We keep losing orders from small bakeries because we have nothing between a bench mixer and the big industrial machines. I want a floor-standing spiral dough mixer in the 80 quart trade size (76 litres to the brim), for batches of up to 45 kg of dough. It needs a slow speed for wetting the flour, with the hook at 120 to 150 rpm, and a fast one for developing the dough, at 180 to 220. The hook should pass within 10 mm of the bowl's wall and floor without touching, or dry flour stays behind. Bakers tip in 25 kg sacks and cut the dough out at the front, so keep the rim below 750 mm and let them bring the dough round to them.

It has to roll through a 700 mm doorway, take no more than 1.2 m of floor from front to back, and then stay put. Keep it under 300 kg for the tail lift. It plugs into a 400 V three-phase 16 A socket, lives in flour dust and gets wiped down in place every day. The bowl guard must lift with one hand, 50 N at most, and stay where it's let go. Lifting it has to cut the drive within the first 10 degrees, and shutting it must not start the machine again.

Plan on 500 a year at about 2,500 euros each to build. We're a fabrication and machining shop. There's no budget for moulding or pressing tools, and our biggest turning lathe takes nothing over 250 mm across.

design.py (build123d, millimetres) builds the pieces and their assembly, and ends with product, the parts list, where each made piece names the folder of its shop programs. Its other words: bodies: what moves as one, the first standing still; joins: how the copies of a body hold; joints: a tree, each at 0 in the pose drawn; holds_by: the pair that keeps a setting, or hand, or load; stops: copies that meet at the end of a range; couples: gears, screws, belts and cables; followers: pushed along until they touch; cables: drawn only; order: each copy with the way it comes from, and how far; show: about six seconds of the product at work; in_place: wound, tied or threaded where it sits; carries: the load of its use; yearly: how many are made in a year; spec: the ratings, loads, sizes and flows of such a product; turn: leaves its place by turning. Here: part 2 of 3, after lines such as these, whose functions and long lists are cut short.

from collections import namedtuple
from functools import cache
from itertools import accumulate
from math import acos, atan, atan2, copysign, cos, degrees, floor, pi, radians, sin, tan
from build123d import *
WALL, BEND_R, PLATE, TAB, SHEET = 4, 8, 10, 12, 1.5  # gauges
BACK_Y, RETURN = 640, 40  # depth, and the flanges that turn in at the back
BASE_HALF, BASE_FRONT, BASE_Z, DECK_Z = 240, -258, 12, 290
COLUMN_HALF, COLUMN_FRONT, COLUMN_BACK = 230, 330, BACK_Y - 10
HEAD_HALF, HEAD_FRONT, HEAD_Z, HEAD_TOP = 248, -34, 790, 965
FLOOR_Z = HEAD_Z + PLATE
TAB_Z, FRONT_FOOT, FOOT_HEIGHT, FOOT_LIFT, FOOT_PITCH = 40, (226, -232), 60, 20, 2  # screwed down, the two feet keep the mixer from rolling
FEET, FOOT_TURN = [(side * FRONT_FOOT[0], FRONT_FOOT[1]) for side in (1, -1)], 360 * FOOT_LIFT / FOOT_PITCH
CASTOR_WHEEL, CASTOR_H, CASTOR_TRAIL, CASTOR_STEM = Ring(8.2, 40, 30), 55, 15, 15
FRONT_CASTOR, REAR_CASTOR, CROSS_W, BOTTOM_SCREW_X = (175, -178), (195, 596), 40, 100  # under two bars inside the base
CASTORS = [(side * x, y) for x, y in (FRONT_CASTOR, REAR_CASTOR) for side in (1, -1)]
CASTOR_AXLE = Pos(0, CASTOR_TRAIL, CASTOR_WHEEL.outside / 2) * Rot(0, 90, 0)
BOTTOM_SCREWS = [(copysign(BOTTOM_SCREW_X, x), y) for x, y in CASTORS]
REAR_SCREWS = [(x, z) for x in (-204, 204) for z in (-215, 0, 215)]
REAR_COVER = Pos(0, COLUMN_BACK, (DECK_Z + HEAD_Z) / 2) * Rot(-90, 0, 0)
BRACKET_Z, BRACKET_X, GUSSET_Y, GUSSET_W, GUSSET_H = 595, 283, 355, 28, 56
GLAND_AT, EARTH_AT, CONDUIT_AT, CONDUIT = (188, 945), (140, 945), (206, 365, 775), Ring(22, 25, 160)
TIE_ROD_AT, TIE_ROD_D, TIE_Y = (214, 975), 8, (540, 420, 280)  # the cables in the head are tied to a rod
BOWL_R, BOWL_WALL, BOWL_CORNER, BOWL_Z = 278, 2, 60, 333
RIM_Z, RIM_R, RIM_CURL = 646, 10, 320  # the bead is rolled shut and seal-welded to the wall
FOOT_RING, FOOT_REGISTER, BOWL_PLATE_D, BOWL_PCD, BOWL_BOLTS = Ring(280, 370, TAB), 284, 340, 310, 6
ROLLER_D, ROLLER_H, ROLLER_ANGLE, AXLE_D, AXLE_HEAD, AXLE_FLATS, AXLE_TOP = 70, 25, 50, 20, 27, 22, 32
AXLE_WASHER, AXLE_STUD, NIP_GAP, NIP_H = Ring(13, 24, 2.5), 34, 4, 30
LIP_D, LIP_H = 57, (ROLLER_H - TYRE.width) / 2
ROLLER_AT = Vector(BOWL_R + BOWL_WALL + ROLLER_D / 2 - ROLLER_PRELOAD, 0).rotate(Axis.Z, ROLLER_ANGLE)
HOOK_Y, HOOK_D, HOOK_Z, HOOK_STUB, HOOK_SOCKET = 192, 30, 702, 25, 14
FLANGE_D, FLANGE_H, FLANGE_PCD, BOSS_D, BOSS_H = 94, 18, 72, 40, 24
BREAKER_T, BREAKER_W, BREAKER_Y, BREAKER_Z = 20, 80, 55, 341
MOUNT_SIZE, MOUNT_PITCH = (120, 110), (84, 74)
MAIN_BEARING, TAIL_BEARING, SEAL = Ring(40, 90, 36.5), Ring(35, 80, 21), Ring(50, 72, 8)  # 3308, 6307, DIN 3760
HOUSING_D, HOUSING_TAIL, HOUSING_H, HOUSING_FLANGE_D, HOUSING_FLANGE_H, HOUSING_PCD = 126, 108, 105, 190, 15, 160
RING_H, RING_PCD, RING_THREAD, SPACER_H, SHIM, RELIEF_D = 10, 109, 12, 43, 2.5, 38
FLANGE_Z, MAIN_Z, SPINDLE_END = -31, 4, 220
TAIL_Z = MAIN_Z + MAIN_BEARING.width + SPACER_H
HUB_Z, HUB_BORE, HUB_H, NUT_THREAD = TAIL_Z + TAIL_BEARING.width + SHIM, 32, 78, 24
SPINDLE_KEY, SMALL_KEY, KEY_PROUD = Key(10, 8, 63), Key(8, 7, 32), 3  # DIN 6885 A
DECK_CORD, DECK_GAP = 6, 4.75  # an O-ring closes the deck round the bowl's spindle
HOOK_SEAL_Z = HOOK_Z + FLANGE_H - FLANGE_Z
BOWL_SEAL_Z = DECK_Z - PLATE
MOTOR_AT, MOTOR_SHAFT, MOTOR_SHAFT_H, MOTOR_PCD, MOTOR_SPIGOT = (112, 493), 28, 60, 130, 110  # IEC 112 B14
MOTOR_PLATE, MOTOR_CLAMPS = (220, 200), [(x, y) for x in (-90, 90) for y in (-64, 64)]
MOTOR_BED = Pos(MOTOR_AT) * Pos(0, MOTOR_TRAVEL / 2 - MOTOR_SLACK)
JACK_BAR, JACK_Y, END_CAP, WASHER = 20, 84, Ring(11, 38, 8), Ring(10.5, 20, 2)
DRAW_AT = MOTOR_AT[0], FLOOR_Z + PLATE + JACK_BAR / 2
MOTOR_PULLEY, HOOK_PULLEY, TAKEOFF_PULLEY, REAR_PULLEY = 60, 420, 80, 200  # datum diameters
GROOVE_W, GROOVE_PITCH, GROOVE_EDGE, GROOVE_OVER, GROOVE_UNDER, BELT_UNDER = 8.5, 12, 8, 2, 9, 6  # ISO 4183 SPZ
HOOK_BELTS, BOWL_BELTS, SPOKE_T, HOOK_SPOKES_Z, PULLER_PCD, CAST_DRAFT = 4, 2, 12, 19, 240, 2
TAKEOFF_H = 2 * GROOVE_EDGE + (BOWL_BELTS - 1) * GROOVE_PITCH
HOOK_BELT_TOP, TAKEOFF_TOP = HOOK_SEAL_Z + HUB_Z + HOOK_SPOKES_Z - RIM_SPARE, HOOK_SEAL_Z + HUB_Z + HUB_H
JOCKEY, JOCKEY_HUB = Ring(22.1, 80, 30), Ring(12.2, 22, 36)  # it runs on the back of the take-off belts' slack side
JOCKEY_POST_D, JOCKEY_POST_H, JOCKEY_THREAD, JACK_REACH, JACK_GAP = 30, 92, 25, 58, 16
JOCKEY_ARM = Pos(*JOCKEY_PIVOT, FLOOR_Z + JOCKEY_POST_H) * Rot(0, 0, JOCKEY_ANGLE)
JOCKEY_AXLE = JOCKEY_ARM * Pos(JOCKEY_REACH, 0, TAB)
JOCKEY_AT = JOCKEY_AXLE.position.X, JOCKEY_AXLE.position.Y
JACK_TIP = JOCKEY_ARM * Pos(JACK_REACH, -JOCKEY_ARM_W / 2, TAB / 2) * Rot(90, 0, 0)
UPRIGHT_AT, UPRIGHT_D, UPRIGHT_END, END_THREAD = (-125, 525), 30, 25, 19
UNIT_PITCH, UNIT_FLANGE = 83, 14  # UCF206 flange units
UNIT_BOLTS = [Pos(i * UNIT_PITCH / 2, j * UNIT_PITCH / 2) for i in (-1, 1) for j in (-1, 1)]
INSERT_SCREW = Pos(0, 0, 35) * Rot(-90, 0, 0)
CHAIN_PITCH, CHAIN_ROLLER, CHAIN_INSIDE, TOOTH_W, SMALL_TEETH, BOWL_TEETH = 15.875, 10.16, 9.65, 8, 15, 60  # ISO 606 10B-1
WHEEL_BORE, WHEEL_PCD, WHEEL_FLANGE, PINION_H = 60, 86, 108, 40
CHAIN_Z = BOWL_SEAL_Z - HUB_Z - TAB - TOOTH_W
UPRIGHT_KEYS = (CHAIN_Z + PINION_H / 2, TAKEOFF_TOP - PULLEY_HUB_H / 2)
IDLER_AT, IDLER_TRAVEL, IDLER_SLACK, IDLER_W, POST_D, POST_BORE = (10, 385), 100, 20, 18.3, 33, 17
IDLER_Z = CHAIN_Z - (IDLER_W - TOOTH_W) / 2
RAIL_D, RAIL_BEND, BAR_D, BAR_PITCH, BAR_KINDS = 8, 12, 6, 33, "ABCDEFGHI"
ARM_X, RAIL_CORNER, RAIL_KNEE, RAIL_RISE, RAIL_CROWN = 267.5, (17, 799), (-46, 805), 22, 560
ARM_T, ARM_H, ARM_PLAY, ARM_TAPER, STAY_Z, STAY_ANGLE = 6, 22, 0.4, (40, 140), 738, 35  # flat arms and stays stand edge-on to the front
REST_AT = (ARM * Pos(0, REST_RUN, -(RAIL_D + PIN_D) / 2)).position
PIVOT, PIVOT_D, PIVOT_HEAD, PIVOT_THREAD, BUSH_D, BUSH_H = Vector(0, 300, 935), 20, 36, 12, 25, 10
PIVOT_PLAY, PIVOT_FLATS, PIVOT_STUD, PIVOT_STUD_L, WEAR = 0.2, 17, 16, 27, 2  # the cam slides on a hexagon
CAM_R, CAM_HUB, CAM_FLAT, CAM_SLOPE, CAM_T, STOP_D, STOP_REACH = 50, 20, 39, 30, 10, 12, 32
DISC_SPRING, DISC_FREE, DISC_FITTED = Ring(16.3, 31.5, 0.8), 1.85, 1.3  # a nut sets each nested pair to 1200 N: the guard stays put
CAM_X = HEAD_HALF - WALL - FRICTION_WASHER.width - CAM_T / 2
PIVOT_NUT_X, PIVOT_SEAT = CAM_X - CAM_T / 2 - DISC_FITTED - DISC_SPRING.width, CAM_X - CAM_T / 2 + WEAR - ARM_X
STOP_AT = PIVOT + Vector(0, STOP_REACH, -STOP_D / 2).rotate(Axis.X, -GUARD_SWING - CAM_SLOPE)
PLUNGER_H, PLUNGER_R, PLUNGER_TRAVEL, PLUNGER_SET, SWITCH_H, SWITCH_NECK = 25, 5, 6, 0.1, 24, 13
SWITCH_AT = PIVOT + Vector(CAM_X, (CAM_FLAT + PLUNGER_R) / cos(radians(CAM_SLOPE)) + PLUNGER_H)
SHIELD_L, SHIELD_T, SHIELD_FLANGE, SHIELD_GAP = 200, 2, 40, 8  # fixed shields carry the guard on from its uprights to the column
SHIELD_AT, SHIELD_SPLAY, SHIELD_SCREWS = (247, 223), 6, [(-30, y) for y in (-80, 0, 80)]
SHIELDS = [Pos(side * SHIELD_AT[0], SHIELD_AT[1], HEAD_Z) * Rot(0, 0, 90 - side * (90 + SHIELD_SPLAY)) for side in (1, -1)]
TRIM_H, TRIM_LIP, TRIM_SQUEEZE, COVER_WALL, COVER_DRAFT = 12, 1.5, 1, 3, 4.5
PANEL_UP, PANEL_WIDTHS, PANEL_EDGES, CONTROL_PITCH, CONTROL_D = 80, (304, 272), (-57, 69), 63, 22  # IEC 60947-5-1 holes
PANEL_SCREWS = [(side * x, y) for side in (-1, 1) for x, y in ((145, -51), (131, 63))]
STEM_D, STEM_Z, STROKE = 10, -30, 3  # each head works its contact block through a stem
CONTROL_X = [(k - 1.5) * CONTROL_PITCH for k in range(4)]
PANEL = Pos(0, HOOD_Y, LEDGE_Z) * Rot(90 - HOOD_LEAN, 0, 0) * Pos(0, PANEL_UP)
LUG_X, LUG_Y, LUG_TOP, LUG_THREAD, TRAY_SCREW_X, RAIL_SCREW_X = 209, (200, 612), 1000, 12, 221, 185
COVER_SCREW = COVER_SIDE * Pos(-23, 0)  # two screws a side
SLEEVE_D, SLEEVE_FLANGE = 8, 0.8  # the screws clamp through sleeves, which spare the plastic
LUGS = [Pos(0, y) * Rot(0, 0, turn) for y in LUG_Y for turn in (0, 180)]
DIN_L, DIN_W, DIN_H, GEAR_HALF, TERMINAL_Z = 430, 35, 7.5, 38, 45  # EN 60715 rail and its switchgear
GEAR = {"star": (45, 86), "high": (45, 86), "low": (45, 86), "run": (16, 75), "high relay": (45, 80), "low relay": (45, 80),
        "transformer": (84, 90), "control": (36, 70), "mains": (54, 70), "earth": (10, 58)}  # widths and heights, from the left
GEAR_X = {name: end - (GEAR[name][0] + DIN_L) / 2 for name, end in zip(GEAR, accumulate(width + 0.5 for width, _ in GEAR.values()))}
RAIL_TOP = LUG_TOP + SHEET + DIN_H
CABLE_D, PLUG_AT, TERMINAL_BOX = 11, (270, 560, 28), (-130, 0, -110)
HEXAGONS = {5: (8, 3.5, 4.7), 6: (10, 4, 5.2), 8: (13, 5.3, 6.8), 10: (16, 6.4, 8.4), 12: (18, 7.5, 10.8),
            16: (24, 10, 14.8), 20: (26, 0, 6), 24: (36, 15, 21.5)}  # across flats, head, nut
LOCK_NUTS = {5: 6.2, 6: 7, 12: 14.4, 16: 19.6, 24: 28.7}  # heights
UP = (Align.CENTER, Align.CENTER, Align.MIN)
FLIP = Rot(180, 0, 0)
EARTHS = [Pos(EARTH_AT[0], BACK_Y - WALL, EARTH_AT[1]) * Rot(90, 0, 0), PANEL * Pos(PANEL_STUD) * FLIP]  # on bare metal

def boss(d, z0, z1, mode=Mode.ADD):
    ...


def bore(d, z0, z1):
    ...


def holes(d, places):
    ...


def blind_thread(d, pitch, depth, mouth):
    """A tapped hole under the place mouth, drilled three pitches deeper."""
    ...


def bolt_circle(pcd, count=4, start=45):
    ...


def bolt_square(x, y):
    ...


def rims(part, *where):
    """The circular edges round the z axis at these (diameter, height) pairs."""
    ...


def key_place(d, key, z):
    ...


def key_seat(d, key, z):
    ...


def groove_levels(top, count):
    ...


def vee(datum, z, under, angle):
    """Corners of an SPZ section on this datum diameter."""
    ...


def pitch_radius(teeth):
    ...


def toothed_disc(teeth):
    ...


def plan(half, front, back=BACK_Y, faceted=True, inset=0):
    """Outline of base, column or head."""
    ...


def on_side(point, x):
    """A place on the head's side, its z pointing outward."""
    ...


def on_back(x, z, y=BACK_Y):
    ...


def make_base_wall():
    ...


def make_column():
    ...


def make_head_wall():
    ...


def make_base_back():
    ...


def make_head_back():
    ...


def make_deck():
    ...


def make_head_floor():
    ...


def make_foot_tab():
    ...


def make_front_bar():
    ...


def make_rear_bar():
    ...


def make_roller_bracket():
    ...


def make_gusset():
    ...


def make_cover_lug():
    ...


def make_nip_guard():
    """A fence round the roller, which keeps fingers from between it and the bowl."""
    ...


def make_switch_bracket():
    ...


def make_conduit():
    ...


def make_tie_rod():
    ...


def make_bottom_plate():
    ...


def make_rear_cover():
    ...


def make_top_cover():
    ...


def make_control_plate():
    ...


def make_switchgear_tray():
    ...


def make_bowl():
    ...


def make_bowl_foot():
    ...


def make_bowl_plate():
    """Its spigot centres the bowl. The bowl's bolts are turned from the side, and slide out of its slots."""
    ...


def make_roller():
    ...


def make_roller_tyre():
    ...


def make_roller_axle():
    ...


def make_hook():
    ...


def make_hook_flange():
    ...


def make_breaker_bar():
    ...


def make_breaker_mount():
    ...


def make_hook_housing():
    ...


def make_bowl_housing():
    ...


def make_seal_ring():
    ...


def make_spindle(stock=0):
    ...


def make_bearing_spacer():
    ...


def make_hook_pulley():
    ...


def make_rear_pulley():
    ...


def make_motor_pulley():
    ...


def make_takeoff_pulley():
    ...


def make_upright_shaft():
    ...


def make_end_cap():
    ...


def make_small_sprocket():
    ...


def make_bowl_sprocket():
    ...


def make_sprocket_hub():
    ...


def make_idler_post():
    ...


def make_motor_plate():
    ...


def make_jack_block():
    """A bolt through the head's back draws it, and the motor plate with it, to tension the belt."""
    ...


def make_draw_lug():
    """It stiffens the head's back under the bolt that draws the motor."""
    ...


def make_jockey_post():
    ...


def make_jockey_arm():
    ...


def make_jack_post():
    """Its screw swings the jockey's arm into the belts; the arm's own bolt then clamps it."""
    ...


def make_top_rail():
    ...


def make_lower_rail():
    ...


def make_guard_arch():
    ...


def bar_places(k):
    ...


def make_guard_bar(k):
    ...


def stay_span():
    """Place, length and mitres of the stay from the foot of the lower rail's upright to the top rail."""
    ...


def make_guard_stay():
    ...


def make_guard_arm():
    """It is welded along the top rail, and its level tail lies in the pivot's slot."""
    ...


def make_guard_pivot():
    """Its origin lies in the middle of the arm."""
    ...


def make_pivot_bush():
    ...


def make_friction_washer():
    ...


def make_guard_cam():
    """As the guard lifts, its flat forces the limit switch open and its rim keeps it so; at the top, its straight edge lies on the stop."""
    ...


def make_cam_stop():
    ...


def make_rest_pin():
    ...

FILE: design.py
def make_side_shield():
    with BuildPart() as part:
        with BuildSketch(Plane.XZ):
            with Locations((-SHIELD_L, -SHIELD_L)):
                RectangleRounded(2 * SHIELD_L, 2 * SHIELD_L, 2 * SHIELD_T)
                RectangleRounded(2 * (SHIELD_L - SHIELD_T), 2 * (SHIELD_L - SHIELD_T), SHIELD_T, mode=Mode.SUBTRACT)
            Rectangle(2 * SHIELD_FLANGE, 2 * (HEAD_Z - RIM_Z - RIM_R - SHIELD_GAP), mode=Mode.INTERSECT)
        extrude(amount=SHIELD_L / 2, both=True)
        fillet(part.edges().filter_by(Axis.X).group_by(Axis.Z)[0], 10)
        holes(6.6, SHIELD_SCREWS)
    return part.part

# Bought parts, to their outside sizes

def make_ring(inside, outside, height):
    """A washer, a seal, a wheel or one ring of a bearing."""
    with BuildPart() as part:
        boss(outside, 0, height)
        Hole(inside / 2)
    return part.part


def make_race(bearing, inner):
    d, outside, width = bearing
    split_d = round(d + (outside - d) / 3)
    with BuildPart() as part:
        add(make_ring(d, split_d, width) if inner else make_ring(split_d + 0.1, outside, width))
        with Locations((0, 0, width / 2)):
            Torus(split_d / 2, 5 if inner else 5.05, mode=Mode.ADD if inner else Mode.SUBTRACT)
    return part.part


def hexagon(across, z0, z1, mode=Mode.ADD):
    with BuildSketch(Plane.XY.offset(z0)) as outline:
        RegularPolygon(across / 2, 6, major_radius=False)
    extrude(outline.sketch, z1 - z0, mode=mode)


@cache
def make_bolt(d, length):
    with BuildPart() as part:
        hexagon(HEXAGONS[d][0], 0, HEXAGONS[d][1])
        boss(d, -length, 0)
    return part.part


@cache
def make_nut(d, height=None):
    with BuildPart() as part:
        hexagon(HEXAGONS[d][0], 0, height or HEXAGONS[d][2])
        Hole(d / 2)
    return part.part


def make_lock_nut(d):
    return make_nut(d, LOCK_NUTS[d])


def make_disc_spring():
    """At its free height."""
    inner, outer = DISC_SPRING.bore / 2, DISC_SPRING.outside / 2
    with BuildPart() as part:
        with BuildSketch(Plane.XZ):
            Polygon((inner, 0), (outer, DISC_FREE - DISC_SPRING.width), (outer, DISC_FREE), (inner, DISC_SPRING.width))
        revolve(axis=Axis.Z)
    return part.part


@cache
def make_screw(d, length, head=0, height=0, crown=0, cross=False):
    """Cap, button, pan or, with no head, set screw."""
    with BuildPart() as part:
        boss(d, -length, 0)
        if head:
            boss(head, 0, height)
            fillet(rims(part, (head, height)), crown or 0.4)
        if cross:
            with Locations((0, 0, height)), PolarLocations(0, 2, angular_range=180):
                Box(d, d / 5, d, mode=Mode.SUBTRACT)
        else:
            hexagon(d / 2, height - d / 2, height, Mode.SUBTRACT)
    return part.part


@cache
def make_sunk_screw():
    with BuildPart() as part:
        boss(6, -20, 0)
        Cone(3, 6.7, 3.7, align=(Align.CENTER, Align.CENTER, Align.MAX))
    return part.part


def make_key(key):
    with BuildPart() as part:
        with BuildSketch():
            SlotOverall(key.length, key.width)
        extrude(amount=key.height)
    return part.part


def make_levelling_foot():
    with BuildPart() as part:
        boss(16, 12, FOOT_HEIGHT)
        chamfer(rims(part, (16, FOOT_HEIGHT)), 1.2)
        hexagon(8, FOOT_HEIGHT - 8, FOOT_HEIGHT, Mode.SUBTRACT)
    return part.part


def make_foot_pad():
    with BuildPart() as part:
        boss(40, 0, 12)
        fillet(rims(part, (40, 12)), 5)
    return part.part


def make_castor_fork():
    """Its swivel is drawn solid."""
    d, crown = CASTOR_WHEEL.outside, CASTOR_WHEEL.outside + 2
    with BuildPart() as part:
        with BuildSketch(Plane.YZ) as cheek:
            Polygon((-8, crown), (CASTOR_TRAIL - 8, d / 2 - 8), (CASTOR_TRAIL + 12, d / 2 - 8), (8, crown))
            fillet(cheek.vertices().group_by(Axis.Y)[0], 5)
        extrude(amount=CASTOR_WHEEL.width / 2 + 3, both=True)
        Box(CASTOR_WHEEL.width + 1, 2 * d, crown, align=UP, mode=Mode.SUBTRACT)
        with Locations(CASTOR_AXLE):
            Cylinder(CASTOR_WHEEL.bore / 2 - 0.1, CASTOR_WHEEL.width + 2)
        boss(d, crown, CASTOR_H - 5)
        hexagon(19, CASTOR_H - 5, CASTOR_H)
        boss(12, CASTOR_H, CASTOR_H + CASTOR_STEM)
    return part.part


def make_motor():
    with BuildPart() as part:
        boss(MOTOR_SPIGOT, 0, 3.5)
        boss(160, -25, 0)
        boss(216, -330, -25)
        fillet(rims(part, (216, -330), (216, -25)), 20)
        with Locations(TERMINAL_BOX):
            Box(70, 100, 100)
        bore(70, -1, 4)
        bore(MOTOR_SHAFT + 7.2, -60, 0)
        for place in bolt_circle(MOTOR_PCD):
            blind_thread(8, 1.25, 14, place)
    return part.part


def make_motor_shaft():
    with BuildPart() as part:
        boss(MOTOR_SHAFT + 7, -59.9, 0)
        boss(MOTOR_SHAFT, 0, MOTOR_SHAFT_H)
        key_seat(MOTOR_SHAFT, SMALL_KEY, MOTOR_SHAFT_H / 2)
        blind_thread(10, 1.5, 22, (0, 0, MOTOR_SHAFT_H))
    return part.part


def make_flange_bearing():
    with BuildPart() as part:
        with BuildSketch():
            RectangleRounded(108, 108, 12)
        extrude(amount=UNIT_FLANGE)
        boss(80, 0, 31)
        Hole(22.55)
        holes(12, UNIT_BOLTS)
    return part.part


def make_bearing_insert():
    with BuildPart() as part:
        boss(45, 2, 40)
        Hole(UPRIGHT_D / 2)
        with Locations(INSERT_SCREW):
            bore(6, 0, 23)
    return part.part


def make_idler_sprocket():
    with BuildPart() as part:  # its teeth are sold 9.1 wide and drawn as wide as the others
        add(toothed_disc(SMALL_TEETH))
        Hole(12.05)
    return part.part


def loop(wheels, section):
    """A closed band round wheels (centre, radius; negative on its back), listed anticlockwise; section is (outward, up) from that radius."""
    pairs = list(zip(wheels, wheels[1:] + wheels[:1]))
    leave = [degrees(atan2(b[1] - a[1], b[0] - a[0]) - acos((ra - rb) / (Vector(b) - Vector(a)).length)) for (a, ra), (b, rb) in pairs]
    with BuildPart() as part:
        with BuildLine() as path:
            arcs = [CenterArc(at, abs(r), leave[k - 1] + 180 * (r < 0), (leave[k] - leave[k - 1]) % copysign(360, r))
                    for k, (at, r) in enumerate(wheels)]
            for k, arc in enumerate(arcs):
                Line(arcs[k - 1] @ 1, arc @ 0)
        with BuildSketch(Plane(Pos(arcs[0] @ 0) * Rot(0, 0, leave[-1]) * Rot(90, 0, 0))):
            Polygon(*section)
        sweep(path=path.wire())
    return part.part


@cache
def make_hook_belt():
    """A band joins the four ribs, so that they can't roll over on the plain rim."""
    ribs = [Vector(vee(0, z, BELT_UNDER, 34)[k]) + Vector(proud, 0)
            for z in groove_levels(0, HOOK_BELTS) for k, proud in ((2, 1), (2, 0), (3, 0), (0, 0), (1, 0), (1, 1))]
    band = [corner + Vector(1.5, 0) for corner in (ribs[-1], ribs[0])]
    return loop([((0, HOOK_Y), HOOK_PULLEY / 2), (MOTOR_AT, MOTOR_PULLEY / 2)], ribs + band)


@cache
def make_takeoff_belt():
    wheels = [((0, HOOK_Y), TAKEOFF_PULLEY / 2), (UPRIGHT_AT, REAR_PULLEY / 2), (JOCKEY_AT, -JOCKEY.outside / 2 - GROOVE_OVER)]
    return loop(wheels, vee(0, 0, BELT_UNDER, 38))


def make_chain():
    """Its upper plates lie on the teeth."""
    wheels = [((0, 0), pitch_radius(BOWL_TEETH)), (IDLER_AT, pitch_radius(SMALL_TEETH)), (UPRIGHT_AT, pitch_radius(SMALL_TEETH))]
    half = [(7, 8), (-7, 8), (-7, 5.5), (-1, CHAIN_INSIDE / 2), (1, CHAIN_INSIDE / 2), (5, 5.5)]
    return loop(wheels, half + [(r, -z) for r, z in half[::-1]])

def make_edge_trim():
    with BuildPart() as part:
        extrude(plan(HEAD_HALF, HEAD_FRONT), TRIM_H, taper=COVER_DRAFT)
        extrude(plan(HEAD_HALF, HEAD_FRONT, inset=COVER_WALL + 2 * TRIM_LIP), TRIM_H, taper=COVER_DRAFT, mode=Mode.SUBTRACT)
        add(Pos(0, 0, -HEAD_TOP) * make_top_cover(), mode=Mode.SUBTRACT)
        with BuildSketch():  # the sponge under the cover's edge is squeezed from 3 to 2
            add(plan(HEAD_HALF, HEAD_FRONT, inset=TRIM_LIP))
            add(plan(HEAD_HALF, HEAD_FRONT, inset=COVER_WALL + TRIM_LIP), mode=Mode.SUBTRACT)
        extrude(amount=-TRIM_SQUEEZE)
    return part.part


def make_bezel():
    with BuildPart() as part:
        boss(30, 0, 11)
        fillet(rims(part, (30, 11)), 2.5)
        boss(CONTROL_D, -22, 0)
        bore(20.2, 1, 11)
        Hole(STEM_D / 2 + 0.1)
    return part.part


def make_button():
    with BuildPart() as part:
        boss(20, 1 + STROKE, 11)
        boss(STEM_D, STEM_Z, 11)
        fillet(rims(part, (20, 11)), 1)
        with Locations((0, 0, 11)):
            for radius in (3.5, 7):
                Torus(radius, 0.4, mode=Mode.SUBTRACT)
    return part.part


def make_selector_knob():
    with BuildPart() as part:
        boss(20, 1.1, 12)
        boss(STEM_D, STEM_Z, 11)
        boss(26, 11.2, 14)
        with BuildSketch(Plane.XY.offset(14)):
            RectangleRounded(7, 25, 2)
        extrude(amount=12, taper=3)
    return part.part


def make_mushroom():
    with BuildPart() as part:
        boss(20, 1 + STROKE, 20)
        boss(STEM_D, STEM_Z, 11)
        boss(40, 18, 30)
        fillet(rims(part, (40, 30)), 5)
    return part.part


def make_contact_block():
    with BuildPart() as part:
        boss(30, -18, 0)
        with Locations((0, 0, -50)):
            Box(30, 40, 32, align=UP)
        bore(CONTROL_D, -20, 0)
        bore(STEM_D + 0.2, STEM_Z - STROKE + SHEET + COVER_WALL, 0)
    return part.part


def make_limit_switch():
    with BuildPart() as part:
        with Locations((0, -10.5, -SWITCH_H)):
            Box(17.5, 49, SWITCH_H, align=UP)
        boss(12, 0, SWITCH_NECK)
        bore(8.1, PLUNGER_SET - PLUNGER_TRAVEL, SWITCH_NECK)
    return part.part


def make_switch_plunger():
    with BuildPart() as part:  # its roller is drawn in one with it
        boss(8, 0, PLUNGER_H)
        with Locations(Pos(0, 0, PLUNGER_H) * Rot(0, 90, 0)):
            Cylinder(PLUNGER_R, 4)
    return part.part


def make_switch_nut():
    with BuildPart() as part:
        hexagon(14, 0, 2)
        Hole(6)
    return part.part


def make_din_rail():
    half = [(13.5, -DIN_H), (13.5, -1), (DIN_W / 2, -1), (DIN_W / 2, 0), (12.5, 0), (12.5, 1 - DIN_H)]
    with BuildPart() as part:
        with BuildSketch(Plane.YZ):
            Polygon(*half, *[(-y, z) for y, z in half[::-1]])
        extrude(amount=DIN_L / 2, both=True)
        holes(5.5, [(-RAIL_SCREW_X, 0), (RAIL_SCREW_X, 0)])
    return part.part


def make_switchgear(width, height):
    """A unit that clips over the rail's lips, with its terminals in the front and rear faces."""
    clip = [(DIN_W / 2, 0), (DIN_W / 2, -1), (DIN_W / 2 - 0.7, -1), (DIN_W / 2 + 0.5, -4)]
    half = [*clip, (GEAR_HALF, -4), (GEAR_HALF, TERMINAL_Z + 10), (22, TERMINAL_Z + 10), (22, height)]
    with BuildPart() as part:
        with BuildSketch(Plane.YZ):
            Polygon(*half, *[(-y, z) for y, z in half[::-1]])
        extrude(amount=width / 2, both=True)
    return part.part


def make_cable_gland():
    with BuildPart() as part:
        boss(20, -12, 0)
        hexagon(24, 0, 16)
        boss(22, 16, 22)
        fillet(rims(part, (22, 22)), 4)
        Hole(CABLE_D / 2)
    return part.part


def make_grommet():
    with BuildPart() as part:
        boss(CONDUIT.bore + 0.5, 0, 10)
        boss(CONDUIT.outside + 1, -3, 0)
        Hole(9)
    return part.part


def make_cover_sleeve():
    with BuildPart() as part:
        boss(SLEEVE_D, -COVER_WALL, 0)
        boss(14, 0, SLEEVE_FLANGE)
        Hole(3.1)
    return part.part


def make_weld_stud():
    with BuildPart() as part:
        boss(6, 0, 16)
    return part.part


def make_ring_terminal():
    with BuildPart() as part:
        boss(12, 0, 1)
        Box(18, 5, 1, align=(Align.MIN, Align.CENTER, Align.MIN))
        Hole(3.2)
    return part.part


def make_plug():
    with BuildPart() as part:
        boss(56, 30, 85)
        boss(32, 0, 30)
        boss(48, 85, 122)
        chamfer(rims(part, (56, 30)), 10)
        bore(43, 87, 122)
        with PolarLocations(13, 4):
            boss(5, 87, 120)
    return part.part


def cable(colour, d, *points):
    points = [Vector(p) for p in points]
    legs = [(b - a).normalized() for a, b in zip(points, points[1:])]
    ways = [(a + b).normalized() for a, b in zip(legs[:1] + legs, legs + legs[-1:])]
    return {"d": d, "finish": f"{colour} plastic", "through": [["frame", list(p), list(w)] for p, w in zip(points, ways)]}


def copies(name, first, last=None):
    return [f"{name}-{k}" for k in (range(first, last + 1) if last else range(1, first + 1))]


if __name__ == "__main__":
    spindles = hook_spindle, bowl_spindle = Pos(0, HOOK_Y, HOOK_SEAL_Z), Pos(0, 0, BOWL_SEAL_Z) * FLIP
    hook, motor, upright = Pos(0, HOOK_Y, HOOK_Z), Pos(*MOTOR_AT, FLOOR_Z), Pos(UPRIGHT_AT)
    units = upper_unit, lower_unit = Pos(*UPRIGHT_AT, FLOOR_Z), Pos(*UPRIGHT_AT, DECK_Z - PLATE) * FLIP
    shaft_ends = [Pos(*MOTOR_AT, HOOK_BELT_TOP), Pos(*UPRIGHT_AT, TAKEOFF_TOP), Pos(*UPRIGHT_AT, CHAIN_Z) * FLIP]
    hands = [Rot(0, 0, 0), Rot(0, 180, 0)]
    feet, castors = [Pos(*at, FOOT_LIFT) for at in FEET], [Pos(at) for at in CASTORS]
    jockey_bolts = JOCKEY_ARM * Pos(0, 0, TAB), JOCKEY_AXLE * Pos(0, 0, JOCKEY_HUB.width)
    rollers = [Pos(side * ROLLER_AT.X, ROLLER_AT.Y, BRACKET_Z) * Rot(0, 0, 90 + side * (ROLLER_ANGLE - 90)) for side in (1, -1)]
    pivots = [Pos(PIVOT) * Rot(0, 0, turn) * Rot(0, 90, 180) for turn in (0, 180)]
    controls = [PANEL * Pos(x, 0, SHEET) for x in CONTROL_X]
    gear = {name: Pos(x, LUG_Y[0], RAIL_TOP) for name, x in GEAR_X.items()}
    switch = Pos(SWITCH_AT) * Rot(90, 0, 0)
    bowl_plate, mount = Pos(0, 0, BOWL_SEAL_Z - FLANGE_Z), Pos(0, BREAKER_Y, HEAD_Z - TAB)
    rail_screws = [Pos(side * RAIL_SCREW_X, LUG_Y[0], LUG_TOP) for side in (1, -1)]
    cover_screw, panel_screw = make_screw(6, 12, 10.5, 3.3, 3), make_screw(5, 12, 9.5, 3.7, 2.2, cross=True)
    bars = [make_guard_bar(k) for k in range(len(BAR_KINDS))]

    assembly = Compound(children=[
        Pos() * make_base_wall(),  # Base wall-1
        Pos() * make_base_back(),  # Base back-1
        Pos(0, 0, DECK_Z - PLATE) * make_deck(),  # Deck-1
        *[Pos(0, 0, TAB_Z + TAB / 2) * hand * make_foot_tab() for hand in hands],  # Foot tab
        Pos(0, FRONT_CASTOR[1], CASTOR_H + TAB / 2) * make_front_bar(),  # Front bar-1
        Pos(0, REAR_CASTOR[1], CASTOR_H + TAB / 2) * make_rear_bar(),  # Rear bar-1
        Pos() * make_column(),  # Column-1
        *[Pos(0, 0, BRACKET_Z - TAB / 2) * hand * make_roller_bracket() for hand in hands],  # Roller bracket
        *[Pos(0, GUSSET_Y - PLATE / 2, BRACKET_Z) * Rot(90, 0, 0) * hand * Pos(COLUMN_HALF, 0) * make_gusset() for hand in hands],  # Gusset
        Pos(0, 0, HEAD_Z) * make_head_floor(),  # Head floor-1
        Pos() * make_head_wall(),  # Head wall-1
        Pos() * make_head_back(),  # Head back-1
        *[lug * make_cover_lug() for lug in LUGS],  # Cover lug
        Pos(CONDUIT_AT) * make_conduit(),  # Conduit-1
        on_back(*TIE_ROD_AT, LUG_Y[0] + TAB / 2) * make_tie_rod(),  # Tie rod-1
        *[foot * make_levelling_foot() for foot in feet],  # Levelling foot
        *[foot * make_foot_pad() for foot in feet],  # Foot pad
        *[Pos(*at, TAB_Z) * FLIP * make_nut(16, 8) for at in FEET],  # Foot nut
        *[castor * make_castor_fork() for castor in castors],  # Castor fork
        *[castor * CASTOR_AXLE * Pos(0, 0, -CASTOR_WHEEL.width / 2) * make_ring(*CASTOR_WHEEL) for castor in castors],  # Castor wheel

        hook_spindle * make_hook_housing(),  # Hook housing-1
        bowl_spindle * make_bowl_housing(),  # Bowl housing-1
        *[s * make_spindle() for s in spindles],  # Spindle
        *[s * Pos(0, 0, MAIN_Z) * make_race(MAIN_BEARING, False) for s in spindles],  # Main bearing outer
        *[s * Pos(0, 0, MAIN_Z) * make_race(MAIN_BEARING, True) for s in spindles],  # Main bearing inner
        *[s * Pos(0, 0, TAIL_Z) * make_race(TAIL_BEARING, False) for s in spindles],  # Tail bearing outer
        *[s * Pos(0, 0, TAIL_Z) * make_race(TAIL_BEARING, True) for s in spindles],  # Tail bearing inner
        *[s * Pos(0, 0, TAIL_Z - SPACER_H) * make_bearing_spacer() for s in spindles],  # Bearing spacer
        *[s * make_seal_ring() for s in spindles],  # Seal ring
        *[s * Pos(0, 0, 1 - RING_H) * make_ring(SEAL.bore - 0.4, SEAL.outside + 0.2, SEAL.width) for s in spindles],  # Shaft seal
        *[s * p * Pos(0, 0, -RING_H) * FLIP * make_sunk_screw() for s in spindles for p in bolt_circle(RING_PCD)],  # Ring screw
        *[s * Pos(0, 0, HUB_Z - SHIM) * make_ring(HUB_BORE + 0.1, 45, SHIM) for s in spindles],  # Support washer
        *[s * key_place(HUB_BORE, SPINDLE_KEY, HUB_Z + HUB_H / 2) * make_key(SPINDLE_KEY) for s in spindles],  # Spindle key
        *[s * Pos(0, 0, HUB_Z + HUB_H) * make_ring(25, 44, 4) for s in spindles],  # Spindle washer
        *[s * Pos(0, 0, HUB_Z + HUB_H + 4) * make_lock_nut(NUT_THREAD) for s in spindles],  # Spindle nut
        *[Pos(0, HOOK_Y, FLOOR_Z + HOUSING_FLANGE_H) * p * make_bolt(10, 25) for p in bolt_circle(HOUSING_PCD)],  # Housing bolt
        *[bowl_spindle * Pos(0, 0, HOUSING_FLANGE_H) * p * make_bolt(10, 25) for p in bolt_circle(HOUSING_PCD)],  # Housing bolt

        Pos(0, 0, BOWL_SEAL_Z + DECK_CORD / 2) * Torus((HOUSING_D - 1 + DECK_CORD) / 2, DECK_CORD / 2),  # Deck seal-1
        Pos(0, 0, BOWL_Z) * make_bowl(),  # Bowl-1
        Pos(0, 0, BOWL_Z - FOOT_RING.width) * make_bowl_foot(),  # Bowl foot-1
        bowl_plate * make_bowl_plate(),  # Bowl plate-1
        *[bowl_plate * Pos(0, 0, TAB) * p * make_bolt(10, 25) for p in bolt_circle(FLANGE_PCD)],  # Plate bolt
        *[bowl_plate * p * FLIP * make_bolt(10, 20) for p in bolt_circle(BOWL_PCD, BOWL_BOLTS, 0)],  # Bowl bolt
        *[r * Pos(0, 0, AXLE_WASHER.width + 0.2) * make_roller() for r in rollers],  # Roller
        *[r * Pos(0, 0, AXLE_WASHER.width + 0.2 + LIP_H) * make_roller_tyre() for r in rollers],  # Roller tyre
        *[r * Pos(0, 0, AXLE_WASHER.width) * make_roller_axle() for r in rollers],  # Roller axle
        *[r * Pos(0, 0, z) * make_ring(*AXLE_WASHER) for z in (0, -TAB - AXLE_WASHER.width) for r in rollers],  # Axle washer
        *[r * Pos(0, 0, -TAB - AXLE_WASHER.width) * FLIP * make_lock_nut(12) for r in rollers],  # Axle nut
        *[r * make_nip_guard() for r in rollers],  # Nip guard
        hook * make_hook(),  # Hook-1
        hook * make_hook_flange(),  # Hook flange-1
        *[hook * p * FLIP * make_screw(10, 35, 16, 10) for p in bolt_circle(FLANGE_PCD)],  # Hook screw
        Pos(0, BREAKER_Y, BREAKER_Z) * make_breaker_bar(),  # Breaker bar-1
        mount * make_breaker_mount(),  # Breaker mount-1
        *[mount * p * FLIP * make_bolt(10, 25) for p in bolt_square(*MOUNT_PITCH)],  # Mount bolt

        motor * make_motor(),  # Motor-1
        motor * make_motor_shaft(),  # Motor shaft-1
        motor * make_motor_plate(),  # Motor plate-1
        *[motor * Pos(0, 0, PLATE) * p * make_bolt(8, 20) for p in bolt_circle(MOTOR_PCD)],  # Motor bolt
        *[MOTOR_BED * Pos(*p, FLOOR_Z + PLATE) * make_ring(*WASHER) for p in MOTOR_CLAMPS],  # Washer
        *[MOTOR_BED * Pos(*p, FLOOR_Z + PLATE + WASHER.width) * make_bolt(10, 25) for p in MOTOR_CLAMPS],  # Clamp bolt
        on_back(*DRAW_AT, MOTOR_AT[1] + JACK_Y) * make_jack_block(),  # Jack block-1
        on_back(*DRAW_AT, BACK_Y - WALL - TAB / 2) * make_draw_lug(),  # Draw lug-1
        on_back(*DRAW_AT) * make_ring(*WASHER),  # Washer-5
        on_back(*DRAW_AT, BACK_Y + WASHER.width) * make_bolt(10, 80),  # Tension screw-1
        motor * make_motor_pulley(),  # Motor pulley-1
        motor * key_place(MOTOR_SHAFT, SMALL_KEY, MOTOR_SHAFT_H / 2) * make_key(SMALL_KEY),  # Key-1
        *[upright * key_place(UPRIGHT_END, SMALL_KEY, z) * make_key(SMALL_KEY) for z in UPRIGHT_KEYS],  # Key
        *[end * make_end_cap() for end in shaft_ends],  # End cap
        shaft_ends[0] * Pos(0, 0, END_CAP.width) * make_bolt(10, 35),  # Motor end screw-1
        *[end * Pos(0, 0, END_CAP.width) * make_bolt(10, 25) for end in shaft_ends[1:]],  # End screw
        hook_spindle * Pos(0, 0, HUB_Z) * make_hook_pulley(),  # Hook pulley-1
        Pos(0, 0, HOOK_BELT_TOP) * make_hook_belt(),  # Hook belt-1
        Pos(0, HOOK_Y, TAKEOFF_TOP - TAKEOFF_H) * make_takeoff_pulley(),  # Takeoff pulley-1
        shaft_ends[1] * FLIP * make_rear_pulley(),  # Rear pulley-1
        *[Pos(0, 0, z) * make_takeoff_belt() for z in groove_levels(TAKEOFF_TOP, BOWL_BELTS)],  # Takeoff belt
        JOCKEY_ARM * make_jockey_post(),  # Jockey post-1
        JOCKEY_ARM * make_jockey_arm(),  # Jockey arm-1
        JOCKEY_AXLE * make_ring(*JOCKEY_HUB),  # Jockey hub-1
        JOCKEY_AXLE * Pos(0, 0, (JOCKEY_HUB.width - JOCKEY.width) / 2) * make_ring(*JOCKEY),  # Jockey pulley-1
        *[p * make_ring(*AXLE_WASHER) for p in jockey_bolts],  # Jockey washer
        jockey_bolts[0] * Pos(0, 0, AXLE_WASHER.width) * make_bolt(12, 35),  # Jockey arm bolt-1
        jockey_bolts[1] * Pos(0, 0, AXLE_WASHER.width) * make_bolt(12, 50),  # Jockey bolt-1
        JACK_TIP * Pos(0, 0, JACK_GAP + JACK_BAR / 2) * make_jack_post(),  # Jack post-1
        JACK_TIP * Pos(0, 0, 55) * make_bolt(10, 55),  # Jack screw-1
        upright * make_upright_shaft(),  # Upright shaft-1
        *[u * make_flange_bearing() for u in units],  # Flange bearing
        *[u * make_bearing_insert() for u in units],  # Bearing insert
        *[u * INSERT_SCREW * Pos(0, 0, UPRIGHT_D / 2 + 8) * make_screw(6, 8) for u in units],  # Set screw
        *[upper_unit * p * Pos(0, 0, UNIT_FLANGE) * make_bolt(10, 25) for p in UNIT_BOLTS],  # Upper unit bolt
        *[lower_unit * p * Pos(0, 0, UNIT_FLANGE) * make_bolt(10, 25) for p in UNIT_BOLTS],  # Lower unit bolt
        upright * Pos(0, 0, CHAIN_Z) * make_small_sprocket(),  # Small sprocket-1
        bowl_spindle * Pos(0, 0, HUB_Z) * make_sprocket_hub(),  # Sprocket hub-1

        Pos(0, 0, CHAIN_Z) * make_bowl_sprocket(),  # Bowl sprocket-1
        *[Pos(0, 0, CHAIN_Z) * p * FLIP * make_bolt(10, 20) for p in bolt_circle(WHEEL_PCD)],  # Sprocket bolt
        Pos(0, 0, CHAIN_Z + TOOTH_W - CHAIN_INSIDE / 2) * make_chain(),  # Chain-1
        Pos(*IDLER_AT, CHAIN_Z) * make_idler_sprocket(),  # Idler sprocket-1
        Pos(*IDLER_AT, IDLER_Z) * make_ring(16.2, 24, IDLER_W),  # Idler ring-1
        Pos(*IDLER_AT, IDLER_Z + IDLER_W) * make_idler_post(),  # Idler post-1
        Pos(*IDLER_AT, IDLER_Z) * FLIP * make_bolt(16, 180),  # Idler bolt-1
        Pos(*IDLER_AT, DECK_Z) * make_ring(17, 30, 3),  # Idler washer-1
        Pos(*IDLER_AT, DECK_Z + 3) * make_lock_nut(16),  # Idler nut-1

        Pos() * make_top_rail(),  # Top rail-1
        Pos() * make_lower_rail(),  # Lower rail-1
        Pos() * make_guard_arch(),  # Guard arch-1
        *[p * bars[0] for p in bar_places(0)],  # Guard bar A
        *[p * bars[1] for p in bar_places(1)],  # Guard bar B
        *[p * bars[2] for p in bar_places(2)],  # Guard bar C
        *[p * bars[3] for p in bar_places(3)],  # Guard bar D
        *[p * bars[4] for p in bar_places(4)],  # Guard bar E
        *[p * bars[5] for p in bar_places(5)],  # Guard bar F
        *[p * bars[6] for p in bar_places(6)],  # Guard bar G
        *[p * bars[7] for p in bar_places(7)],  # Guard bar H
        *[p * bars[8] for p in bar_places(8)],  # Guard bar I
        *[Pos(side * ARM_X, 0) * stay_span()[0] * make_guard_stay() for side in (1, -1)],  # Guard stay
        *[Pos(side * ARM_X, 0) * make_guard_arm() for side in (1, -1)],  # Guard arm
        *[p * Pos(0, 0, ARM_X) * make_guard_pivot() for p in pivots],  # Guard pivot
        *[p * Pos(0, 0, ARM_X + ARM_T / 2) * make_screw(8, 16, 14, 4.4, 4) for p in pivots],  # Arm screw
        *[p * Pos(0, 0, HEAD_HALF) * make_pivot_bush() for p in pivots],  # Pivot bush
        *[p * Pos(0, 0, CAM_X + CAM_T / 2) * make_friction_washer() for p in pivots],  # Friction washer
        *[Pos(side * CAM_X, 0) * Pos(PIVOT) * Rot(0, 90, 90 - CAM_SLOPE) * make_guard_cam() for side in (1, -1)],  # Guard cam
        *[p * Pos(0, 0, PIVOT_NUT_X + z) * make_disc_spring() for z in (DISC_SPRING.width, 0) for p in pivots],  # Disc spring
        *[p * Pos(0, 0, PIVOT_NUT_X) * FLIP * make_lock_nut(PIVOT_STUD) for p in pivots],  # Pivot nut
        *[on_side(REST_AT, side * HEAD_HALF) * make_rest_pin() for side in (1, -1)],  # Rest pin
        *[on_side(STOP_AT, side * (HEAD_HALF - WALL)) * FLIP * make_cam_stop() for side in (1, -1)],  # Cam stop
        switch * make_limit_switch(),  # Limit switch-1
        switch * make_switch_plunger(),  # Switch plunger-1
        switch * Pos(0, 0, SWITCH_NECK / 2) * make_switch_bracket(),  # Switch bracket-1
        *[switch * Pos(0, 0, SWITCH_NECK / 2) * hand * Pos(0, 0, WALL / 2) * make_switch_nut() for hand in hands],  # Switch nut
        *[shield * make_side_shield() for shield in SHIELDS],  # Side shield
        *[shield * Pos(*p, -SHIELD_T) * FLIP * cover_screw for shield in SHIELDS for p in SHIELD_SCREWS],  # Shield screw

        Pos(0, LUG_Y[0], LUG_TOP) * make_switchgear_tray(),  # Switchgear tray-1
        *[lug * Pos(TRAY_SCREW_X, 0, LUG_TOP + SHEET) * cover_screw for lug in LUGS[:2]],  # Tray screw
        Pos(0, LUG_Y[0], RAIL_TOP) * make_din_rail(),  # DIN rail-1
        *[p * Pos(0, 0, SHEET + 1) * panel_screw for p in rail_screws],  # Rail screw
        *[p * FLIP * make_lock_nut(5) for p in rail_screws],  # Rail nut
        *[gear[name] * make_switchgear(*GEAR[name]) for name in ("low", "high", "star")],  # Contactor
        *[gear[name] * make_switchgear(*GEAR[name]) for name in ("low relay", "high relay")],  # Overload relay
        gear["run"] * make_switchgear(*GEAR["run"]),  # Run relay-1
        gear["transformer"] * make_switchgear(*GEAR["transformer"]),  # Control transformer-1
        gear["control"] * make_switchgear(*GEAR["control"]),  # Control breaker-1
        gear["mains"] * make_switchgear(*GEAR["mains"]),  # Mains breaker-1
        gear["earth"] * make_switchgear(*GEAR["earth"]),  # Terminal block-1
        on_back(*GLAND_AT) * make_cable_gland(),  # Cable gland-1
        on_back(*GLAND_AT, BACK_Y - WALL) * FLIP * make_nut(20),  # Gland nut-1
        on_back(*EARTH_AT) * make_bolt(6, 20),  # Earth stud-1
        EARTHS[1] * make_weld_stud(),  # Panel earth stud-1
        *[e * make_nut(6) for e in EARTHS],  # Earth nut
        *[e * Pos(0, 0, HEXAGONS[6][2]) * make_ring_terminal() for e in EARTHS],  # Ring terminal
        *[e * Pos(0, 0, HEXAGONS[6][2] + 1) * make_ring(6.4, 11, 0.7) for e in EARTHS],  # Lock washer
        *[e * Pos(0, 0, HEXAGONS[6][2] + 1.7) * make_lock_nut(6) for e in EARTHS],  # Earth lock nut
        *[Pos(CONDUIT_AT) * end * make_grommet() for end in (Pos(), Pos(0, 0, CONDUIT.width) * FLIP)],  # Grommet
        *[on_back(*TIE_ROD_AT, y) * Pos(TIE_ROD_D / 2 - 10, 0) * make_ring(20, 22.6, 4.8) for y in TIE_Y],  # Cable tie
        Pos(PLUG_AT) * Rot(90, 0, 0) * make_plug(),  # Mains plug-1

        Pos() * make_top_cover(),  # Top cover-1
        Pos(0, 0, HEAD_TOP) * make_edge_trim(),  # Edge trim-1
        *[lug * COVER_SCREW * make_cover_sleeve() for lug in LUGS],  # Cover sleeve
        *[lug * COVER_SCREW * Pos(0, 0, SLEEVE_FLANGE) * cover_screw for lug in LUGS],  # Cover screw
        PANEL * make_control_plate(),  # Control plate-1
        *[PANEL * Pos(*p, SHEET) * panel_screw for p in PANEL_SCREWS],  # Panel screw
        *[PANEL * Pos(*p, -COVER_WALL) * FLIP * make_lock_nut(5) for p in PANEL_SCREWS],  # Panel nut
        controls[0] * make_bezel(),  # Selector switch-1
        controls[0] * make_selector_knob(),  # Selector knob-1
        controls[1] * make_bezel(),  # Start switch-1
        controls[1] * make_button(),  # Start button-1
        controls[2] * make_bezel(),  # Inch switch-1
        controls[2] * make_button(),  # Inch button-1
        controls[3] * make_bezel(),  # Stop switch-1
        controls[3] * make_mushroom(),  # Stop button-1
        controls[0] * Pos(0, 0, -SHEET - COVER_WALL) * make_contact_block(),  # Selector block-1
        *[c * Pos(0, 0, -SHEET - COVER_WALL) * make_contact_block() for c in controls[1:]],  # Contact block
        REAR_COVER * make_rear_cover(),  # Rear cover-1
        *[REAR_COVER * Pos(*p, SHEET) * make_screw(4, 6, 8, 3.1, 1.8, cross=True) for p in REAR_SCREWS],  # Rear screw
        Pos(0, 0, CASTOR_H - SHEET) * make_bottom_plate(),  # Bottom plate-1
        *[Pos(*p, CASTOR_H - SHEET) * FLIP * cover_screw for p in BOTTOM_SCREWS],  # Bottom screw
    ])


GREY, STEEL, STAINLESS = "#c5c8cc paint", "mild steel S235", "stainless steel 304"
ABOVE, BELOW, FRONT, BEHIND, RIGHT, LEFT = [0, 0, 1], [0, 0, -1], [0, -1, 0], [0, 1, 0], [1, 0, 0], [-1, 0, 0]
PANEL_OUT = Plane(PANEL).z_dir
GUARD_BARS = [copy for k, kind in enumerate(BAR_KINDS) for copy in copies(f"Guard bar {kind}", 2 if k else 1)]
SWITCHGEAR = [*copies("Contactor", 3), *copies("Overload relay", 2), "Run relay-1", "Control transformer-1", "Control breaker-1",
              "Mains breaker-1", "Terminal block-1"]
ON_STUD = ("Ring terminal", "Lock washer", "Earth lock nut")
ON_SPINDLE = ("Spindle", "Main bearing inner", "Bearing spacer", "Tail bearing inner", "Support washer", "Spindle key", "Spindle washer",
              "Spindle nut")


def made(material, finish, *names):
    return {name: {"folder": name.lower().replace(" ", "_"), "material": material, "finish": finish} for name in names}


def bought(what, *names, **more):
    return {name: {"bought": what, **more} for name in names}


def thread(d, pitch, place, z0, z1, male=False):
    return {"male": male, "d": d, "pitch": pitch, "from": (place * Pos(0, 0, z0)).position, "to": (place * Pos(0, 0, z1)).position}


def control(what, fixed, moving, colour):
    return {**bought(what, fixed, finish="chrome", material="PA6", grams=25, threads=[thread(CONTROL_D, 1, Pos(), -2, -22, True)]),
            **bought(what, moving, finish=f"{colour} plastic", material="PC")}


def spin(name, at, z):
    return {"name": name, "type": "hinge", "on": "frame", "moves": name, "at": [*at, z], "axis": BELOW}


def put(names, way, travel):
    return {"put": [names] if isinstance(names, str) else names, "from": way, "travel": travel}


def bring(names, *moves):
    return {"put": [names] if isinstance(names, str) else names, "path": list(moves)}


def spindle_groups(name, k, seal_way, tail_way):
    """Seal and bearings go onto the spindle, and it slides into its housing with them; the ring's screws pass its flange."""
    steps = [{"put": [f"Spindle-{k}"]}, put(f"@{name} seal", tail_way, 240),
             put([f"Main bearing outer-{k}", f"Main bearing inner-{k}"], tail_way, 230), put(f"Bearing spacer-{k}", tail_way, 190),
             put([f"Tail bearing outer-{k}", f"Tail bearing inner-{k}"], tail_way, 150), put(f"{name.title()} housing-1", tail_way, 230),
             put(copies("Ring screw", 4 * k - 3, 4 * k), seal_way, 50), put(f"Support washer-{k}", tail_way, 130),
             put(f"Spindle key-{k}", RIGHT, 100)]
    return [{"group": f"{name} seal", "steps": [{"put": [f"Seal ring-{k}"]}, put(f"Shaft seal-{k}", seal_way, 20)]},
            {"group": f"{name} spindle", "steps": steps}]


# Wiring. The leads to the cover have a loop long enough to lift it off, and are drawn short

MAKE, BREAK, COIL, FORE, AFT = 3, 4, 5, -1, 1


def terminal(unit, pole, side):
    """Poles 0 to 2 carry the phases; the auxiliary contacts and the coil lie under them."""
    x = GEAR_X[unit] + GEAR[unit][0] / 4 * (pole % 3 - 1)
    return Vector(x, LUG_Y[0] + side * GEAR_HALF, RAIL_TOP + TERMINAL_Z - 25 * (pole // 3)), Vector(0, side, 0)


def contacts(k):
    """In and out of the first, then of the second contact behind the k-th control."""
    return [((PANEL * Pos(CONTROL_X[k] + x, y, -SHEET - COVER_WALL - 50)).position, -PANEL_OUT) for x in (-8, 8) for y in (12, -12)]


def switch_terminal(side):
    return SWITCH_AT + Vector(0, SWITCH_H, side * 12 - 10.5), Vector(BEHIND)


def stud_terminal(place):
    return (place * Pos(18, 0, HEXAGONS[6][2] + 1)).position, Plane(place).z_dir


def along_rod(rise, *places):
    return [(TIE_ROD_AT[0] - (7 if rise else 10), y, TIE_ROD_AT[1] + rise) for y in places]


def off_tray(*ties):
    """Round the rail's end, over the tray's rear edge and through these ties."""
    round_rail = [(TRAY_SCREW_X + 3, LUG_Y[0] + y, RAIL_TOP + 20) for y in (-55, 40)]
    return [*round_rail, (TIE_ROD_AT[0] - 16, TIE_Y[-1] - 20, LUG_TOP - 10), *along_rod(-6, *ties)]


def motor_terminal(k):
    """The leads enter the terminal box together, through its gland; they are drawn ending on its face."""
    return Vector(*MOTOR_AT, FLOOR_Z) + Vector(TERMINAL_BOX) + Vector(0, -50, 10 * k - 30), Vector(FRONT)


def lead(colour, d, start, end, *via):
    """A core between two terminals, each a point and the way out of it."""
    return cable(colour, d, start[0], start[0] + start[1] * 18, *via, end[0] + end[1] * 18, end[0])


def motor_lead(colour, start, k):
    x, y, z = Vector(CONDUIT_AT) + Vector(6, 0).rotate(Axis.Z, 50 * k)
    drop = [(x, y, z + rise) for rise in (CONDUIT.width + 15, CONDUIT.width, 0, -20)]
    return lead(colour, 3.5, start, motor_terminal(k), *off_tray(TIE_Y[-1]), *drop, (MOTOR_AT[0], y - 15, z - 55))


def control_wires():
    """24 V from the transformer: both overload contacts, stop, guard switch, run relay or inch, selector, interlock, coil, and back."""
    selector, start, inch, stop = map(contacts, range(4))
    live, common = (terminal("transformer", pole, FORE) for pole in (0, 2))
    to_switch = off_tray(*TIE_Y[:0:-1])

    def over(unit):
        return [(GEAR_X[unit], LUG_Y[0] + y, RAIL_TOP + 110) for y in (30, -30)]

    return [(terminal("mains", 0, FORE), terminal("control", 0, FORE)), (terminal("mains", 1, FORE), terminal("control", 2, FORE)),
            *[(terminal("control", pole, AFT), terminal("transformer", pole, AFT)) for pole in (0, 2)],
            (live, terminal("low relay", BREAK, FORE)), (terminal("low relay", BREAK, AFT), terminal("high relay", BREAK, AFT)),
            (terminal("high relay", BREAK, FORE), stop[2]), (stop[3], switch_terminal(1), *to_switch), (inch[2], switch_terminal(-1), *to_switch),
            (inch[2], inch[0]), (inch[0], start[0]), (inch[1], selector[0]), (selector[0], selector[2]),
            (start[0], terminal("run", 1, FORE)), (terminal("run", 1, AFT), selector[2], *over("run")),
            # Each speed's coils are fed through the break contacts of the other's contactors
            (selector[1], terminal("high", BREAK, FORE)), (terminal("high", BREAK, AFT), terminal("star", BREAK, AFT)),
            (terminal("star", BREAK, FORE), terminal("low", COIL, FORE)), (terminal("low", COIL, AFT), terminal("run", COIL, AFT)),
            (selector[3], terminal("low", BREAK, FORE)), (terminal("low", BREAK, AFT), terminal("high", COIL, AFT)),
            *[(terminal("high", COIL, side), terminal("star", COIL, side)) for side in (FORE, AFT)],
            (terminal("high", COIL, FORE), common), (terminal("run", COIL, AFT), common, *over("transformer")),
            # Only start pulls the run relay in, so inching can't latch; it holds through inch's break contact, a contactor's and its own
            (start[1], terminal("run", COIL, FORE)), (inch[3], terminal("low", MAKE, FORE)),
            *[(terminal("low", MAKE, side), terminal("high", MAKE, side)) for side in (FORE, AFT)],
            (terminal("low", MAKE, AFT), terminal("run", 0, AFT)), (terminal("run", 0, FORE), terminal("run", COIL, FORE))]


def wiring():
    """The supply cable is 2.5 m of H07RN-F 4G1.5 and is drawn short."""
    (x, z), phases = GLAND_AT, list(enumerate(("brown", "black", "grey")))
    sheath = Vector(TIE_ROD_AT[0] - 10, TIE_Y[-1] - 25, RAIL_TOP), Vector(ABOVE)
    power = [("mains", "low relay", FORE), ("low relay", "high relay", FORE), ("low relay", "low", AFT), ("high relay", "high", AFT),
             ("low", "star", FORE)]
    return [cable("black", CABLE_D, PLUG_AT, Vector(PLUG_AT) + Vector(0, 60), (x + 40, BACK_Y + 45, 120), (x, BACK_Y + 70, z - 120),
                  (x, BACK_Y + 35, z), (x, BACK_Y, z), (x, BACK_Y - 20, z), *along_rod(0, *TIE_Y), sheath[0]),
            lead("green", 3.5, sheath, terminal("earth", 1, AFT)), motor_lead("green", terminal("earth", 4, FORE), 6),
            lead("green", 3.5, stud_terminal(EARTHS[0]), terminal("earth", 4, AFT), *along_rod(8, *TIE_Y)),
            lead("green", 3.5, stud_terminal(EARTHS[1]), terminal("earth", 1, FORE)),
            lead("green", 2.5, terminal("transformer", 2, FORE), terminal("earth", 0, FORE)),
            *[lead(colour, 3.5, sheath, terminal("mains", k, AFT)) for k, colour in phases],
            *[lead(colour, 3.5, terminal(a, k, side), terminal(b, k, side)) for a, b, side in power for k, colour in phases],
            *[lead("black", 3.5, terminal("star", k, AFT), terminal("star", k + 1, AFT)) for k in (0, 1)],
            *[motor_lead(colour, terminal(unit, k, FORE), k + 3 * n) for n, unit in enumerate(("low", "high")) for k, colour in phases],
            *[lead("red", 2.5, *run) for run in control_wires()]]


MOTOR = "three-phase motor IEC 112M B14, two-speed 6/4-pole, single PAM winding, delta/double star, 400 V 2.2/3 kW 950/1400 rpm"
LIMIT_SWITCH = "safety limit switch 400 V 4 A IP65, panel-mount roller plunger, positive-opening NC contact to IEC 60947-5-1"
CASTOR, JOCKEY_UNIT = "low swivel castor, wheel 40 x 30, stem M12, 150 kg", "flat idler pulley 80 x 30, bore 12, with ball bearings"
LOCKED, LOCKED_A4 = "8.8 with locking patch", "A4-80 with locking patch"

product = {
    "name": "Spiral dough mixer, 80 quart",
    "yearly": 500,
    "pieces": {
        **made(STEEL, GREY, "Base wall", "Base back", "Deck", "Foot tab", "Front bar", "Rear bar", "Column", "Roller bracket", "Gusset",
               "Head floor", "Head wall", "Head back", "Cover lug", "Cam stop", "Motor plate", "Jack block",
               "Nip guard", "Switch bracket", "Conduit", "Tie rod", "Draw lug", "Jockey post", "Jack post"),
        **made("steel DC01", GREY, "Rear cover", "Bottom plate"),
        **made("galvanised steel DX51D", "zinc steel", "Switchgear tray"),
        **made("ABS V0", GREY, "Top cover"),
        **made("aluminium 5052-H32", "#0a4fd0 paint", "Control plate"),
        **made(STAINLESS, "polished stainless steel", "Bowl", "Bowl foot", "Hook", "Hook flange", "Breaker bar", "Breaker mount",
               "Top rail", "Lower rail", "Guard arch", "Guard arm", "Guard stay", *[f"Guard bar {kind}" for kind in BAR_KINDS]),
        **made(STAINLESS, "stainless steel", "Seal ring", "Guard pivot", "Rest pin", "Roller axle", "Side shield"),
        **made("acetal (POM)", "black plastic", "Roller", "Pivot bush", "Friction washer"),
        **made("TPU", "black rubber", "Roller tyre"),
        **made("cast iron", GREY, "Hook housing", "Bowl housing"),
        **made("cast iron", "#7a2a22 paint", "Hook pulley", "Rear pulley"),
        **made("steel C45", "nickel steel", "Spindle"),
        **made("steel C45", "blackened steel", "Motor pulley", "Takeoff pulley", "Upright shaft", "Small sprocket", "Bowl sprocket", "Sprocket hub",
               "End cap"),
        **made(STEEL, "zinc steel", "Bowl plate", "Idler post", "Guard cam", "Jockey arm"),
        **made(STEEL, "blackened steel", "Bearing spacer"),
        **bought(MOTOR, "Motor", finish="#4a5866 paint", material="aluminium", grams=30000,
                 threads=[thread(8, 1.25, p, 0, -14) for p in bolt_circle(MOTOR_PCD)]),
        **bought(MOTOR, "Motor shaft", finish="steel", material="steel", threads=[thread(10, 1.5, Pos(), MOTOR_SHAFT_H, MOTOR_SHAFT_H - 22)]),
        **bought("double-row angular contact ball bearing 3308-2RS, 40 x 90 x 36.5", "Main bearing outer", "Main bearing inner", finish="steel",
                 material="steel"),
        **bought("ball bearing 6307-2RS, 35 x 80 x 21", "Tail bearing outer", "Tail bearing inner", finish="steel", material="steel"),
        **bought("flange ball bearing unit UCF206", "Flange bearing", finish="#2f5d46 paint", material="cast iron", grams=800),

        **bought("flange ball bearing unit UCF206", "Bearing insert", finish="steel", material="steel",
                 threads=[thread(6, 1, INSERT_SCREW, 22.5, 15)]),
